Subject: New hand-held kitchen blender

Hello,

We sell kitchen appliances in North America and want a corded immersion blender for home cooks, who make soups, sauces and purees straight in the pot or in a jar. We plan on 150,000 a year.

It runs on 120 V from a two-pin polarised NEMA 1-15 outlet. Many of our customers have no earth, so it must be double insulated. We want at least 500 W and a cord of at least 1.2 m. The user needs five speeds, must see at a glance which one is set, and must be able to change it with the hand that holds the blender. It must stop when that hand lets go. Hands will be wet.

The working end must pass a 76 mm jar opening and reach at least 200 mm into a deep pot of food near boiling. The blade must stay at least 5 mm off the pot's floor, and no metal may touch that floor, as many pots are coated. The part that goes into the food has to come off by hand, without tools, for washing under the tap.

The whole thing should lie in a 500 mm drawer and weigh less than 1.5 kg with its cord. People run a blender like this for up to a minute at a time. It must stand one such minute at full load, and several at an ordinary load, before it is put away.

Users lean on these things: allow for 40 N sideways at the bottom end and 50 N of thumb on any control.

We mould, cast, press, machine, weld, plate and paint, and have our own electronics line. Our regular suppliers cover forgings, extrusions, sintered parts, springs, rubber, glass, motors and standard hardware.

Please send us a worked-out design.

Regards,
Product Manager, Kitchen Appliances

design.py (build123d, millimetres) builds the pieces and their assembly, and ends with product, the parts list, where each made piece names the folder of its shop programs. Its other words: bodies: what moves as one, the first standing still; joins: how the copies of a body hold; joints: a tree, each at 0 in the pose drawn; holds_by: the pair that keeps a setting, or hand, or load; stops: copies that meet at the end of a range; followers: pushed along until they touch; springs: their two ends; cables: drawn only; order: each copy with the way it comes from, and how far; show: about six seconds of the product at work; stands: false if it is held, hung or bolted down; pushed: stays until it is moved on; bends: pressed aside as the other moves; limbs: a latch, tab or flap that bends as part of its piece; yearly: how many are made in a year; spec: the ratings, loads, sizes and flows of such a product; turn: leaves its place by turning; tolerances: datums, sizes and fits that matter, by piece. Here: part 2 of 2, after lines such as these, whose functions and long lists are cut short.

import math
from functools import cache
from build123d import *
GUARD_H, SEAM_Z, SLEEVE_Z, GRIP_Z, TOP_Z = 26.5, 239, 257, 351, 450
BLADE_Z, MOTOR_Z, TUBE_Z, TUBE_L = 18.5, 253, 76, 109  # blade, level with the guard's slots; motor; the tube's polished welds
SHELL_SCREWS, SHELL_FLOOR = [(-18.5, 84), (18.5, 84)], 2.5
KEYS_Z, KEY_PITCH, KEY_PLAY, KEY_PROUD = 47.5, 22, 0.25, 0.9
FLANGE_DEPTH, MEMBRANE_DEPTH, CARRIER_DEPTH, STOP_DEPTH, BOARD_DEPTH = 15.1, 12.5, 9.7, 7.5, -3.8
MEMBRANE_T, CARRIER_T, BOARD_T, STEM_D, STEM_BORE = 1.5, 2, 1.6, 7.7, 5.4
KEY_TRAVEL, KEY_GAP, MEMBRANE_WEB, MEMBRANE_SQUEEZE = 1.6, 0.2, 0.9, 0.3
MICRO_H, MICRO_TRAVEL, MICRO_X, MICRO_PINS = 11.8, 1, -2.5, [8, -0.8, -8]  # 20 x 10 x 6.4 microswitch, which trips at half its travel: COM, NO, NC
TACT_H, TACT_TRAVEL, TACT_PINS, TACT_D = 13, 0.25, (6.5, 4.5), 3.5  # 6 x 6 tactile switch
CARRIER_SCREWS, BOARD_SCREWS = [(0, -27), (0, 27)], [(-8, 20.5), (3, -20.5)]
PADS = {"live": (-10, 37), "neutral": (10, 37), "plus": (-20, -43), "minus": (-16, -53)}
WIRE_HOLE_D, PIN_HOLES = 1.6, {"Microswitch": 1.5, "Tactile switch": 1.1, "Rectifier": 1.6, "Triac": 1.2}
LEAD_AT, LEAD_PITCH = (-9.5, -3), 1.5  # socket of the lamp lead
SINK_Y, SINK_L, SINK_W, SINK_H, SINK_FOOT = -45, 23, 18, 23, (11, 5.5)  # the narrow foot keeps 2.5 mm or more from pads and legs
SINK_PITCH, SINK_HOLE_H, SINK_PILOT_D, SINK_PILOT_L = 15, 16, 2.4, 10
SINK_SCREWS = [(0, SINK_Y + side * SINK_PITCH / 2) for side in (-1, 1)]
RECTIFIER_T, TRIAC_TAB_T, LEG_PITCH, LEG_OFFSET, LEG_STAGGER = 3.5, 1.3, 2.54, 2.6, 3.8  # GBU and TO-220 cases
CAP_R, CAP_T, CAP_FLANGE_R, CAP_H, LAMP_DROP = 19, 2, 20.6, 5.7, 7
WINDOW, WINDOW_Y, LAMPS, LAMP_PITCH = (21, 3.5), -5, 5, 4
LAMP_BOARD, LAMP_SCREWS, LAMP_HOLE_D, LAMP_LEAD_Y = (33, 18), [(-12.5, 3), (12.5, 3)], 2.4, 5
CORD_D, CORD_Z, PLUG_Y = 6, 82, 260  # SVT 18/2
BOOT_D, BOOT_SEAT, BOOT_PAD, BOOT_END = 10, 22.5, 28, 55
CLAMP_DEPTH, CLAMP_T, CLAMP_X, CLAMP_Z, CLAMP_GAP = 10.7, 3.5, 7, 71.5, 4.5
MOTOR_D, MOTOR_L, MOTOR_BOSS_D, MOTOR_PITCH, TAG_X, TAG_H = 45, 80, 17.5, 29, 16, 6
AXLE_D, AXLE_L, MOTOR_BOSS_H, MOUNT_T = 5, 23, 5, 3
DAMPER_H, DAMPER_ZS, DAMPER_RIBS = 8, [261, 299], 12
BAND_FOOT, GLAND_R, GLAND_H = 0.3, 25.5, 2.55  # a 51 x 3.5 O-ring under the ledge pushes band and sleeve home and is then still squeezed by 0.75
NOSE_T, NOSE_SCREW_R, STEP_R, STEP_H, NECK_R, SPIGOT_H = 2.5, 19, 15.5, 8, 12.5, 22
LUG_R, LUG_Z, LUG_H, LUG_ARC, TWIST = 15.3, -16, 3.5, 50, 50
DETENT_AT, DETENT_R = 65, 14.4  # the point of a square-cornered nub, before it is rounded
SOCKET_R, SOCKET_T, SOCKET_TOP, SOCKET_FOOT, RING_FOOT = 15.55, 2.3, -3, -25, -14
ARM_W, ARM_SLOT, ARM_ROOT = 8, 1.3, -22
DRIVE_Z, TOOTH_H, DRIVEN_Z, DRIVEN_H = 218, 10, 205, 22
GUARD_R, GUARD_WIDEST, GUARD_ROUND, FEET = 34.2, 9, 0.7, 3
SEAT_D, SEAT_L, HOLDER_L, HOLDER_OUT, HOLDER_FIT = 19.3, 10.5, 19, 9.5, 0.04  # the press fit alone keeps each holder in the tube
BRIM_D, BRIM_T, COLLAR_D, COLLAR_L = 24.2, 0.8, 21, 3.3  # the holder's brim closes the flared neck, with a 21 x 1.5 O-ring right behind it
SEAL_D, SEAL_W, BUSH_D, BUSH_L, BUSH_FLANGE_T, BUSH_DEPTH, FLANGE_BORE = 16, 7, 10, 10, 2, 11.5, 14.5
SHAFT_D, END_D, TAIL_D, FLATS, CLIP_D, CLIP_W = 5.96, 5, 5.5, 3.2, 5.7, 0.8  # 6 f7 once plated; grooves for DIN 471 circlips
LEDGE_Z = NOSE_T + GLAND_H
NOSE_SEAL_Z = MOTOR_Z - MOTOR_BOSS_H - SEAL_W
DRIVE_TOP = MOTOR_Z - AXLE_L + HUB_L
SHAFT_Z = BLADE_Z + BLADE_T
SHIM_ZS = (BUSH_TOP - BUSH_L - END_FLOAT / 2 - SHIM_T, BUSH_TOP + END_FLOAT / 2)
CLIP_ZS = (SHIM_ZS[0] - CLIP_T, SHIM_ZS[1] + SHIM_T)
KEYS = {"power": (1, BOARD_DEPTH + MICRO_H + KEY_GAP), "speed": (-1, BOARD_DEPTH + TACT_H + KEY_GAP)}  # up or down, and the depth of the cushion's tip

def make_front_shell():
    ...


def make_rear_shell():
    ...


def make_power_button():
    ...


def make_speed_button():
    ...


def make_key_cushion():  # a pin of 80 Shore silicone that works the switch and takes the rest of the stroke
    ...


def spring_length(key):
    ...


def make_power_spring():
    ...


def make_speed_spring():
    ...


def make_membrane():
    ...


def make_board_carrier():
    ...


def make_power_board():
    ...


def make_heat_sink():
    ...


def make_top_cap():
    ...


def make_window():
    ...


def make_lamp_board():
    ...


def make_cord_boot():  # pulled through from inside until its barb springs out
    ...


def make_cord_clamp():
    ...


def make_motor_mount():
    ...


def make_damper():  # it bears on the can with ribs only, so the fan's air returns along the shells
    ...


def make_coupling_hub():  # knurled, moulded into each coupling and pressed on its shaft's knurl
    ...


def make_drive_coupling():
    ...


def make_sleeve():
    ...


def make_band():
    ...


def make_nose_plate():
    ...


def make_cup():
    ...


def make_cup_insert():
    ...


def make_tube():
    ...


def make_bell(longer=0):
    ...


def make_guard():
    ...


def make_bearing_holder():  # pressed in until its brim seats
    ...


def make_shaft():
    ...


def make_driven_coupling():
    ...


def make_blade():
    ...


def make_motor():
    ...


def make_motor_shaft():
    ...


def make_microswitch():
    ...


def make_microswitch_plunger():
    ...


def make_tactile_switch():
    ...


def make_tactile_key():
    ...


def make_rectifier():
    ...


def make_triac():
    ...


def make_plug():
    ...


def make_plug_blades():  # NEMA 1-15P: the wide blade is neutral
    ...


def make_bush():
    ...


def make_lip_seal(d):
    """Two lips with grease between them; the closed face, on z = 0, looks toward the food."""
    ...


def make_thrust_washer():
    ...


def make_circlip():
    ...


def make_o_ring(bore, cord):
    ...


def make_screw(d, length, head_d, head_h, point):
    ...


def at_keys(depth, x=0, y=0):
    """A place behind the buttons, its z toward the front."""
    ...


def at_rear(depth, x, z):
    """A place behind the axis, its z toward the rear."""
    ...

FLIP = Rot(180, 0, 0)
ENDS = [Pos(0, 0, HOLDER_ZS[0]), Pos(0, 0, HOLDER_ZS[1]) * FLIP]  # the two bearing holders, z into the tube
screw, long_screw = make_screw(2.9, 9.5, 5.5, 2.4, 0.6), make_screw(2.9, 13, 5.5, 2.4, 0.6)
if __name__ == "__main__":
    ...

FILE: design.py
    lamp_screw, motor_screw = make_screw(2.2, 6.5, 4.2, 1.8, 0.4), make_screw(4, 8, 8, 3.1, 3.1)
    holder, bush, seal, washer, clip, damper = make_bearing_holder(), make_bush(), make_lip_seal(SHAFT_D), make_thrust_washer(), make_circlip(), make_damper()
    cushion, holder_ring, plug_place = make_key_cushion(), make_o_ring(COLLAR_D, 1.5), Location((0, PLUG_Y, 7), (90, 0, 0))
    assembly = Compound(children=[
        Pos(0, 0, GRIP_Z) * make_front_shell(),  # Front shell-1

        Pos(0, 0, GRIP_Z) * make_rear_shell(),  # Rear shell-1
        *[at_rear(SHELL_FLOOR, x, z) * long_screw for x, z in SHELL_SCREWS],  # Shell screw
        Pos(0, 0, GRIP_Z + KEYS_Z + KEY_PITCH / 2) * make_power_button(),  # Power button-1
        Pos(0, 0, GRIP_Z + KEYS_Z - KEY_PITCH / 2) * make_speed_button(),  # Speed button-1
        at_keys(MEMBRANE_DEPTH) * make_membrane(),  # Membrane-1
        at_keys(CARRIER_DEPTH) * make_board_carrier(),  # Board carrier-1
        *[at_keys(CARRIER_DEPTH - CARRIER_T, x, y) * FLIP * screw for x, y in CARRIER_SCREWS],  # Carrier screw
        at_keys(BOARD_DEPTH - BOARD_T) * make_power_board(),  # Power board-1
        *[at_keys(BOARD_DEPTH - BOARD_T, x, y) * FLIP * screw for x, y in BOARD_SCREWS],  # Board screw
        at_keys(BOARD_DEPTH, 0, KEY_PITCH / 2) * make_microswitch(),  # Microswitch-1
        at_keys(BOARD_DEPTH, 0, KEY_PITCH / 2) * make_microswitch_plunger(),  # Microswitch plunger-1
        at_keys(BOARD_DEPTH, 0, -KEY_PITCH / 2) * make_tactile_switch(),  # Tactile switch-1
        at_keys(BOARD_DEPTH, 0, -KEY_PITCH / 2) * make_tactile_key(),  # Tactile key-1
        *[at_keys(tip, 0, way * KEY_PITCH / 2) * cushion for way, tip in KEYS.values()],  # Key cushion
        at_keys(STOP_DEPTH, 0, KEY_PITCH / 2) * make_power_spring(),  # Power spring-1
        at_keys(STOP_DEPTH, 0, -KEY_PITCH / 2) * make_speed_spring(),  # Speed spring-1
        at_keys(BOARD_DEPTH, 0, SINK_Y) * Rot(90, 0, 0) * make_heat_sink(),  # Heat sink-1
        at_keys(BOARD_DEPTH) * make_rectifier(),  # Rectifier-1
        at_keys(BOARD_DEPTH) * make_triac(),  # Triac-1
        *[at_keys(BOARD_DEPTH + SINK_HOLE_H, side * (SINK_W / 2 + t), SINK_Y) * Rot(0, side * 90, 0) * screw for side, t in ((-1, RECTIFIER_T), (1, TRIAC_TAB_T))],  # Case screw
        *[at_keys(BOARD_DEPTH - BOARD_T, x, y) * FLIP * screw for x, y in SINK_SCREWS],  # Sink screw
        Pos(0, 0, TOP_Z) * make_top_cap(),  # Top cap-1
        Pos(0, WINDOW_Y, TOP_Z - CAP_T) * make_window(),  # Window-1
        Pos(0, 0, TOP_Z - LAMP_DROP - BOARD_T) * make_lamp_board(),  # Lamp board-1
        *[Pos(x, y, TOP_Z - LAMP_DROP - BOARD_T) * FLIP * lamp_screw for x, y in LAMP_SCREWS],  # Lamp screw
        at_rear(BOOT_SEAT, 0, CORD_Z) * make_cord_boot(),  # Cord boot-1
        at_rear(CLAMP_DEPTH, 0, CLAMP_Z) * make_cord_clamp(),  # Cord clamp-1
        *[at_rear(CLAMP_DEPTH, x, CLAMP_Z) * FLIP * screw for x in (-CLAMP_X, CLAMP_X)],  # Clamp screw
        plug_place * make_plug(),  # Plug-1
        plug_place * make_plug_blades(),  # Plug blades-1
        Pos(0, 0, MOTOR_Z) * make_motor(),  # Motor-1
        Pos(0, 0, MOTOR_Z) * make_motor_shaft(),  # Motor shaft-1
        Pos(0, 0, MOTOR_Z) * make_motor_mount(),  # Motor mount-1
        *[Pos(side * MOTOR_PITCH / 2, 0, MOTOR_Z - MOUNT_T) * FLIP * motor_screw for side in (-1, 1)],  # Motor screw
        *[Pos(0, 0, z) * damper for z in DAMPER_ZS],  # Damper
        Pos(0, 0, DRIVE_TOP) * FLIP * make_drive_coupling(),  # Drive coupling-1
        Pos(0, 0, DRIVE_TOP) * FLIP * make_coupling_hub(),  # Coupling hub-1
        Pos(0, 0, GRIP_Z) * make_sleeve(),  # Sleeve-1
        Pos(0, 0, SEAM_Z) * make_band(),  # Band-1
        Pos(0, 0, SEAM_Z) * make_nose_plate(),  # Nose plate-1
        Pos(0, 0, SEAM_Z + LEDGE_Z - GLAND_H / 2) * make_o_ring(2 * GLAND_R, 3.5),  # Nose O-ring-1
        Pos(0, 0, NOSE_SEAL_Z) * make_lip_seal(AXLE_D),  # Nose seal-1
        *[Pos(0, 0, SEAM_Z) * place * FLIP * screw for place in PolarLocations(NOSE_SCREW_R, 4, 45)],  # Nose screw
        Pos(0, 0, SEAM_Z) * make_cup(),  # Cup-1
        Pos(0, 0, SEAM_Z) * Rot(0, 0, DETENT_AT) * make_cup_insert(),  # Cup insert-1
        Pos(0, 0, TUBE_Z) * make_tube(),  # Tube-1
        Pos(0, 0, 0) * make_bell(),  # Bell-1
        Pos(0, 0, 0) * make_guard(),  # Guard-1
        *[end * holder for end in ENDS],  # Bearing holder
        *[end * Pos(0, 0, BRIM_T + 0.75) * holder_ring for end in ENDS],  # Holder O-ring
        *[end * Pos(0, 0, BUSH_DEPTH) * FLIP * bush for end in ENDS],  # Bush
        *[end * seal for end in ENDS],  # Lip seal
        *[Pos(0, 0, z) * washer for z in SHIM_ZS],  # Thrust washer
        *[Pos(0, 0, z) * clip for z in CLIP_ZS],  # Circlip
        Pos(0, 0, SHAFT_Z) * make_shaft(),  # Shaft-1
        Pos(0, 0, DRIVEN_Z) * make_driven_coupling(),  # Driven coupling-1
        Pos(0, 0, DRIVEN_Z) * make_coupling_hub(),  # Coupling hub-2
        Pos(0, 0, BLADE_Z) * make_blade(),  # Blade-1
    ])


def made(name, material, finish, **more):
    return {name: {"folder": name.lower().replace(" ", "_"), "material": material, "finish": finish, **more}}


def bought(name, what, material, finish, grams, **more):
    return {name: {"bought": what, "material": material, "finish": finish, "grams": grams, **more}}


def put(way, travel, *copies):
    return {"put": list(copies), "from": way, "travel": travel}


def copies(name, count=2):
    return [f"{name}-{k + 1}" for k in range(count)]


def wire(d, colour, *points):
    return {"d": d, "finish": f"{colour} plastic", "through": [["motor unit", list(at), way] for at, way in points]}


def pad(name):
    return at_keys(BOARD_DEPTH - BOARD_T, *PADS[name]).position


BLACK, STEEL = "#2e2e2e plastic", "stainless steel"
ABOVE, BELOW, FRONT, REAR, LEFT, RIGHT = [0, 0, 1], [0, 0, -1], [0, -1, 0], [0, 1, 0], [-1, 0, 0], [1, 0, 0]
MOTOR = "permanent-magnet DC motor 45 x 80, 120 V 625 W, 13000 rpm, insulated 5 mm shaft with a knurled end, with internal fan and thermal cut-out"
MICRO = "subminiature microswitch 20 x 10 x 6.4, 10 A 250 V, PCB"
TACT = "tactile switch 6 x 6 x 13, through-hole, 1.6 N"
PLUG = "NEMA mains plug 1-15P, 1.52 m cord SVT 18/2, 10 A"
CORD_Y = CLAMP_DEPTH + CLAMP_T + CLAMP_GAP / 2
CORD_END = (0, CORD_Y, GRIP_Z + CLAMP_Z - 6)
ARMS = {"detent 1": 1, "detent 2": -1}

product = {
    "name": "Immersion blender",
    "yearly": 150000,
    "pieces": {
        **made("Front shell", "PC-ABS V0", BLACK), **made("Rear shell", "PC-ABS V0", BLACK),
        **made("Power button", "ABS V0", BLACK), **made("Speed button", "ABS V0", BLACK),
        **made("Membrane", "silicone", "grey rubber"), **made("Key cushion", "silicone", "grey rubber"),
        **made("Power spring", "spring steel", "steel"), **made("Speed spring", "spring steel", "steel"),
        **made("Heat sink", "aluminium 6063-T6", "aluminium"), **made("Board carrier", "PBT-GF30 V0", "white plastic"),
        **made("Power board", "FR4", "green"), **made("Lamp board", "FR4", "green"),
        **made("Top cap", "PC V0", "black plastic"), **made("Window", "PC V0", "clear"),
        **made("Cord boot", "TPE", "black rubber"), **made("Cord clamp", "PA6-GF30 V0", "white plastic"),
        **made("Motor mount", "PA6-GF30 V0", "black plastic"), **made("Damper", "rubber EPDM", "black rubber"),
        **made("Drive coupling", "PA6-GF30", "black plastic"), **made("Driven coupling", "acetal (POM)", "white plastic"),
        **made("Sleeve", "stainless steel 304", STEEL), **made("Band", "ABS", STEEL),  # the band is satin chrome that looks like the sleeve
        **made("Nose plate", "PA6-GF30 V0", "black plastic"), **made("Cup insert", "PA6-GF30", "black plastic"),
        **made("Cup", "stainless steel 304", STEEL, set=True), **made("Tube", "stainless steel 304", STEEL),
        **made("Bell", "stainless steel 304", STEEL), **made("Guard", "PA6-GF30", BLACK),
        **made("Bearing holder", "stainless steel 303", STEEL), **made("Shaft", "stainless steel 304", STEEL, set=True),
        **made("Blade", "stainless steel 420", STEEL), **made("Coupling hub", "brass C360", "brass"),

        **bought("Motor", MOTOR, "steel", "zinc steel", 560,
                 threads=[{"male": False, "d": 4, "pitch": 0.7, "from": [x, 0, 0], "to": [x, 0, 7]} for x in (-MOTOR_PITCH / 2, MOTOR_PITCH / 2)]),
        **bought("Motor shaft", MOTOR, "steel", "steel", 16),
        **bought("Microswitch", MICRO, "pbt", "black plastic", 1.4), **bought("Microswitch plunger", MICRO, "pbt", "red plastic", 0.02),
        **bought("Tactile switch", TACT, "pa6", "black plastic", 0.25), **bought("Tactile key", TACT, "pom", "grey plastic", 0.1),
        **bought("Rectifier", "bridge rectifier GBU8J, 8 A 600 V, moulded case", "epoxy", "black plastic", 3.9),
        **bought("Triac", "three-quadrant triac BTA16-600BW, 16 A 600 V, TO-220 with insulated tab", "epoxy", "black plastic", 2.3),
        **bought("Plug", PLUG, "pvc", "black", 8), **bought("Plug blades", PLUG, "brass", "brass", 3.5),
        **bought("Bush", "flanged sintered bush 6 x 10 x 10, flange 14 x 2, food-grade oil for 120 C", "sintered bronze", "bronze", 4.4),
        **bought("Lip seal", "rotary shaft seal 6 x 16 x 7, type AS, food-grade FKM", "rubber FKM", "black rubber", 2.7),

        **bought("Nose seal", "rotary shaft seal 5 x 16 x 7, type AS, FKM", "rubber FKM", "black rubber", 2.8),
        **bought("Thrust washer", "shim ring 6 x 12 x 0.5, stainless steel, DIN 988", "stainless steel", STEEL, 0.33),
        **bought("Circlip", "shaft circlip DIN 471 6 x 0.7, groove 5.7 x 0.8, stainless", "stainless spring steel", STEEL, 0.14, flexible=True),
        "Nose O-ring": {"bought": "ORING 51x3.5", "material": "silicone"},  # 40 Shore: it pushes with about 200 N
        "Holder O-ring": {"bought": "ORING 21x1.5", "material": "silicone"},
        "Shell screw": {"bought": "TAPPING 2.9x13"}, "Lamp screw": {"bought": "TAPPING 2.2x6.5"},
        "Motor screw": {"bought": "ISO7045 M4x8"},  # with a locking patch on the thread
        **{f"{name} screw": {"bought": "TAPPING 2.9x9.5"} for name in ("Carrier", "Board", "Case", "Sink", "Clamp", "Nose")},
    },
    "bodies": {
        "motor unit": ["Front shell-1"],
        "wand": ["Cup-1", "Cup insert-1", "Tube-1", "Bell-1", "Guard-1", *copies("Bearing holder"), *copies("Holder O-ring"), *copies("Bush"), *copies("Lip seal")],
        "rotor": ["Motor shaft-1", "Drive coupling-1", "Coupling hub-1"],
        "spindle": ["Shaft-1", "Blade-1", "Driven coupling-1", "Coupling hub-2", *copies("Circlip"), *copies("Thrust washer")],  # the washers float
        "power button": ["Power button-1", "Key cushion-1"], "speed button": ["Speed button-1", "Key cushion-2"], "plunger": ["Microswitch plunger-1"], "key": ["Tactile key-1"],
    },
    "joins": [
        ["Cup-1", "Tube-1", "weld"], ["Bell-1", "Tube-1", "weld"],  # laser butt welds, polished flush
        ["Guard-1", "Bell-1", "overmould"], ["Cup insert-1", "Cup-1", "press"], ["Cup-1", "Cup insert-1", "stake"],  # the fit only centres the insert: the rolled rim and its keys hold it
        *[[f"{part}-{k}", f"Bearing holder-{k}", "press"] for part in ("Bush", "Lip seal") for k in (1, 2)],
        *[[holder, "Tube-1", "press"] for holder in copies("Bearing holder")],
        ["Shaft-1", "Blade-1", "stake"], ["Coupling hub-2", "Shaft-1", "press"], ["Coupling hub-1", "Motor shaft-1", "press"],
        ["Drive coupling-1", "Coupling hub-1", "overmould"], ["Driven coupling-1", "Coupling hub-2", "overmould"],
        ["Cord boot-1", "Rear shell-1", "snap"], ["Key cushion-1", "Power button-1", "press"], ["Key cushion-2", "Speed button-1", "press"], ["Nose seal-1", "Nose plate-1", "press"],
        ["Window-1", "Top cap-1", "weld"], *[[f"{name}-1", "Power board-1", "solder"] for name in PIN_HOLES],
    ],
    "joints": [
        # A bayonet: at the end of its twist the wand pulls off along the axis. The insert's two sprung arms catch 0.8 deep in the nose plate
        {"name": "lock", "type": "hinge", "on": "motor unit", "moves": "wand", "at": [0, 0, SEAM_Z], "axis": ABOVE, "range": [0, TWIST], "holds_by": ["detent 1", "Nose plate-1"]},
        {"name": "motor", "type": "hinge", "on": "motor unit", "moves": "rotor", "at": [0, 0, MOTOR_Z], "axis": BELOW},
        {"name": "blade", "type": "hinge", "on": "wand", "moves": "spindle", "at": [0, 0, TUBE_Z], "axis": BELOW},
        *[{"name": name, "type": "slide", "on": "motor unit", "moves": body, "at": at_keys(depth, 0, way * KEY_PITCH / 2).position, "axis": REAR, "range": [0, travel]}
          for name, body, depth, way, travel in (("power", "power button", FLANGE_DEPTH, 1, KEY_TRAVEL), ("speed", "speed button", FLANGE_DEPTH, -1, KEY_TRAVEL),
                                                 ("microswitch", "plunger", BOARD_DEPTH + MICRO_H, 1, MICRO_TRAVEL), ("click", "key", BOARD_DEPTH + TACT_H, -1, TACT_TRAVEL))],
    ],
    "stops": [
        *[{"joint": "lock", "at": at, "between": ["Cup insert-1", "Nose plate-1"]} for at in (0, TWIST)],
        {"joint": "power", "at": 0, "between": ["Power button-1", "Front shell-1"]}, {"joint": "power", "at": KEY_TRAVEL, "between": ["Power button-1", "Board carrier-1"]},
        {"joint": "speed", "at": 0, "between": ["Speed button-1", "Front shell-1"]}, {"joint": "speed", "at": KEY_TRAVEL, "between": ["Speed button-1", "Board carrier-1"]},
    ],
    "limbs": [{"name": name, "of": "Cup insert-1", "box": sorted([[side * (SOCKET_R + 0.5) + way * 2.7, way * (ARM_W / 2 + 0.5), ARM_ROOT * (way < 0)] for way in (-1, 1)]),
               "at": Vector(side * (SOCKET_R + 1), 0, SEAM_Z + ARM_ROOT).rotate(Axis.Z, DETENT_AT), "axis": Vector(0, side).rotate(Axis.Z, DETENT_AT), "range": [0, 4]}
              for name, side in ARMS.items()],
    "followers": [
        {"joint": "blade", "between": ["Driven coupling-1", "Drive coupling-1"], "pushed": True},
        {"joint": "microswitch", "between": ["Microswitch plunger-1", "Key cushion-1"], "toward": -1},
        {"joint": "click", "between": ["Tactile key-1", "Key cushion-2"], "toward": -1},
        *[{"joint": name, "between": [name, "Nose plate-1"], "toward": -1} for name in ARMS],
    ],
    "bends": [["Membrane-1", "Power button-1"], ["Membrane-1", "Speed button-1"], ["Key cushion-1", "Microswitch plunger-1"], ["Key cushion-2", "Tactile key-1"]],
    "springs": [{"copy": f"{key.title()} spring-1", "from": ["motor unit", at_keys(STOP_DEPTH, 0, way * KEY_PITCH / 2).position],
                 "to": [f"{key} button", at_keys(STOP_DEPTH + spring_length(key), 0, way * KEY_PITCH / 2).position]} for key, (way, _) in KEYS.items()],
    "cables": [
        wire(CORD_D, "black", ((0, PLUG_Y - 35, 7), FRONT), ((0, 105, 110), ABOVE), ((0, 105, 380), ABOVE), ((0, BOOT_END, GRIP_Z + CORD_Z), FRONT),
             ((0, BOOT_SEAT, GRIP_Z + CORD_Z), FRONT), ((0, CORD_Y, GRIP_Z + CORD_Z - CORD_D), BELOW), (CORD_END, BELOW)),  # it is 1.52 m long, and squeezed flat under the clamp
        *[wire(2.2, colour, (CORD_END, [side, -1, -1]), ((side * 13.5, 9.5, GRIP_Z + CLAMP_Z), ABOVE), (pad(name), FRONT))
          for name, colour, side in (("live", "black", -1), ("neutral", "white", 1))],
        wire(2.2, "red", (pad("plus"), REAR), ((-TAG_X, 12, MOTOR_Z + MOTOR_L + 14), BELOW), ((-TAG_X, 2.4, MOTOR_Z + MOTOR_L + TAG_H / 2), FRONT)),
        wire(2.2, "blue", (pad("minus"), REAR), ((0, 13, MOTOR_Z + MOTOR_L + 8), RIGHT), ((TAG_X, 2.4, MOTOR_Z + MOTOR_L + TAG_H / 2), FRONT)),
        wire(2.5, "grey", (at_keys(BOARD_DEPTH - BOARD_T - 4, *LEAD_AT).position, REAR), ((0, 7.8, GRIP_Z + CLAMP_Z - 8), ABOVE), ((0, 7.8, GRIP_Z + CORD_Z), ABOVE),
             ((0, 13, TOP_Z - LAMP_DROP), ABOVE), ((0, LAMP_BOARD[1] / 2 - 0.5, TOP_Z - LAMP_DROP + 2), FRONT)),  # the six-core lamp lead
    ],
    "order": [
        {"group": "drive set", "steps": [{"put": ["Coupling hub-1"]}, put(BELOW, 15, "Drive coupling-1")]},
        {"group": "driven set", "steps": [{"put": ["Coupling hub-2"]}, put(ABOVE, 15, "Driven coupling-1")]},
        {"group": "motor set", "steps": [
            {"put": ["Motor-1", "Motor shaft-1"]}, put(BELOW, 40, "Motor mount-1"), put(BELOW, 20, *copies("Motor screw")), put(BELOW, 25, "Nose seal-1"),
            put(BELOW, 20, "@drive set"), put(ABOVE, 85, "Damper-1"), put(ABOVE, 50, "Damper-2")]},
        {"group": "sink set", "steps": [  # with thermal paste under both cases
            {"put": ["Heat sink-1"]}, put(LEFT, 10, "Rectifier-1"), put(LEFT, 15, "Case screw-1"), put(RIGHT, 10, "Triac-1"), put(RIGHT, 15, "Case screw-2")]},
        {"group": "board set", "steps": [
            {"put": ["Power board-1"]}, put(FRONT, 10, "Microswitch-1", "Microswitch plunger-1"), put(FRONT, 10, "Tactile switch-1", "Tactile key-1"),
            put(FRONT, 10, "@sink set"), put(REAR, 15, *copies("Sink screw"))]},
        {"group": "cap set", "steps": [
            {"put": ["Top cap-1"]}, put(BELOW, 15, "Window-1"), put(BELOW, 15, "Lamp board-1"), put(BELOW, 15, *copies("Lamp screw"))]},
        {"group": "rear set", "steps": [
            {"put": ["Rear shell-1"]}, put(FRONT, 60, "Cord boot-1"), put(FRONT, 25, "Cord clamp-1"), put(FRONT, 25, *copies("Clamp screw"))]},
        *[{"group": f"holder {k}", "steps": [{"put": [f"Bearing holder-{k}"]}, put(out, 20, f"Bush-{k}"), put(inward, 15, f"Holder O-ring-{k}")]}
          for k, out, inward in ((1, BELOW, ABOVE), (2, ABOVE, BELOW))],
        {"group": "shaft set", "steps": [{"put": ["Shaft-1"]}, put(BELOW, 10, "Blade-1")]},  # riveted with the bare shaft in a collet, just behind the blade
        {"group": "bell set", "steps": [{"put": ["Bell-1"]}, put(BELOW, 20, "Guard-1")]},
        {"group": "wand set", "steps": [
            {"put": ["Tube-1"]}, put(ABOVE, 20, "Cup-1"), put(BELOW, 20, "@bell set"), put(BELOW, 95, "@holder 1"), put(BELOW, 80, "Lip seal-1"),
            put(BELOW, 225, "@shaft set"), put(ABOVE, 70, "Circlip-1"), put(ABOVE, 70, "Thrust washer-1"), put(ABOVE, 75, "@holder 2"),  # a sleeve leads the grooves through the seal
            put(ABOVE, 60, "Thrust washer-2"), put(ABOVE, 60, "Circlip-2"), put(ABOVE, 60, "Lip seal-2"), put(ABOVE, 35, "@driven set"), put(ABOVE, 30, "Cup insert-1")]},
        {"put": ["Front shell-1"]}, put(REAR, 35, "Power button-1", "Speed button-1"), put(REAR, 25, *copies("Key cushion")),
        put(REAR, 25, "Power spring-1", "Speed spring-1"), put(REAR, 25, "Membrane-1"), put(REAR, 25, "Board carrier-1"),
        put(REAR, 25, *copies("Carrier screw")), put(REAR, 25, "@board set"), put(REAR, 25, *copies("Board screw")),
        put(REAR, 40, "@motor set"), put(REAR, 30, "@cap set"), put(REAR, 40, "@rear set"), put(REAR, 35, *copies("Shell screw")),
        put(BELOW, 135, "Sleeve-1"), put(BELOW, 45, "Band-1"),
        {"group": "nose set", "steps": [{"put": ["Nose plate-1"]}, put(ABOVE, 10, "Nose O-ring-1")]},
        put(BELOW, 40, "@nose set"), put(BELOW, 35, *copies("Nose screw", 4)),
        {**put(BELOW, 30, "@wand set"), "turn": {"at": [0, 0, SEAM_Z], "axis": ABOVE, "angle": TWIST}},  # the meshed spindle stands still while the wand turns round it
        put(ABOVE, 20, "Plug-1", "Plug blades-1"),  # the plug comes with its cord, which is threaded through the boot before the clamp goes on
    ],
    "show": [
        {"move": {"lock": TWIST}, "seconds": 0.7}, {"move": {"lock": 0}, "seconds": 0.7},
        {"move": {"speed": KEY_TRAVEL}, "seconds": 0.3}, {"light": True, "move": {"speed": 0}, "seconds": 0.3},
        {"move": {"power": KEY_TRAVEL}, "seconds": 0.3}, {"move": {"motor": 3600}, "seconds": 3.5, "steady": True}, {"move": {"power": 0}, "seconds": 0.3},
    ],
    "stands": False,  # it is held in the hand
    "tolerances": {  # both sides of the holders' press fit
        "Tube": {"features": [{"at": [SEAT_D / 2, 0, z], "size": "JS7"} for z in (SEAT_L / 2, TUBE_L - SEAT_L / 2)]},
        "Bearing holder": {"features": [{"at": [(SEAT_D + HOLDER_FIT) / 2, 0, HOLDER_L - SEAT_L / 2], "size": "js7"}]},
    },
    "spec": {
        # Double insulated, with no earth. The housing has no vents: the motor stores the heat of a few one-minute runs, and then cools for half an hour.
        "volts": 120, "watts": 625, "size": [2 * GUARD_R, None, TOP_Z], "grams": 1300,
        "work": [{"drive": "power", "by": "finger", "out": "microswitch", "travel": MICRO_TRAVEL, "newtons": 1.5},
                 {"drive": "speed", "by": "finger", "out": "click", "travel": TACT_TRAVEL, "newtons": 1.6}],
        "loads": [{"joint": "motor", "newton_metres": 0.4}, {"joint": "lock", "newton_metres": 4}, {"joint": "power", "newtons": 50},
                  {"on": "Bell-1", "newtons": 40, "way": REAR}],
    },
}
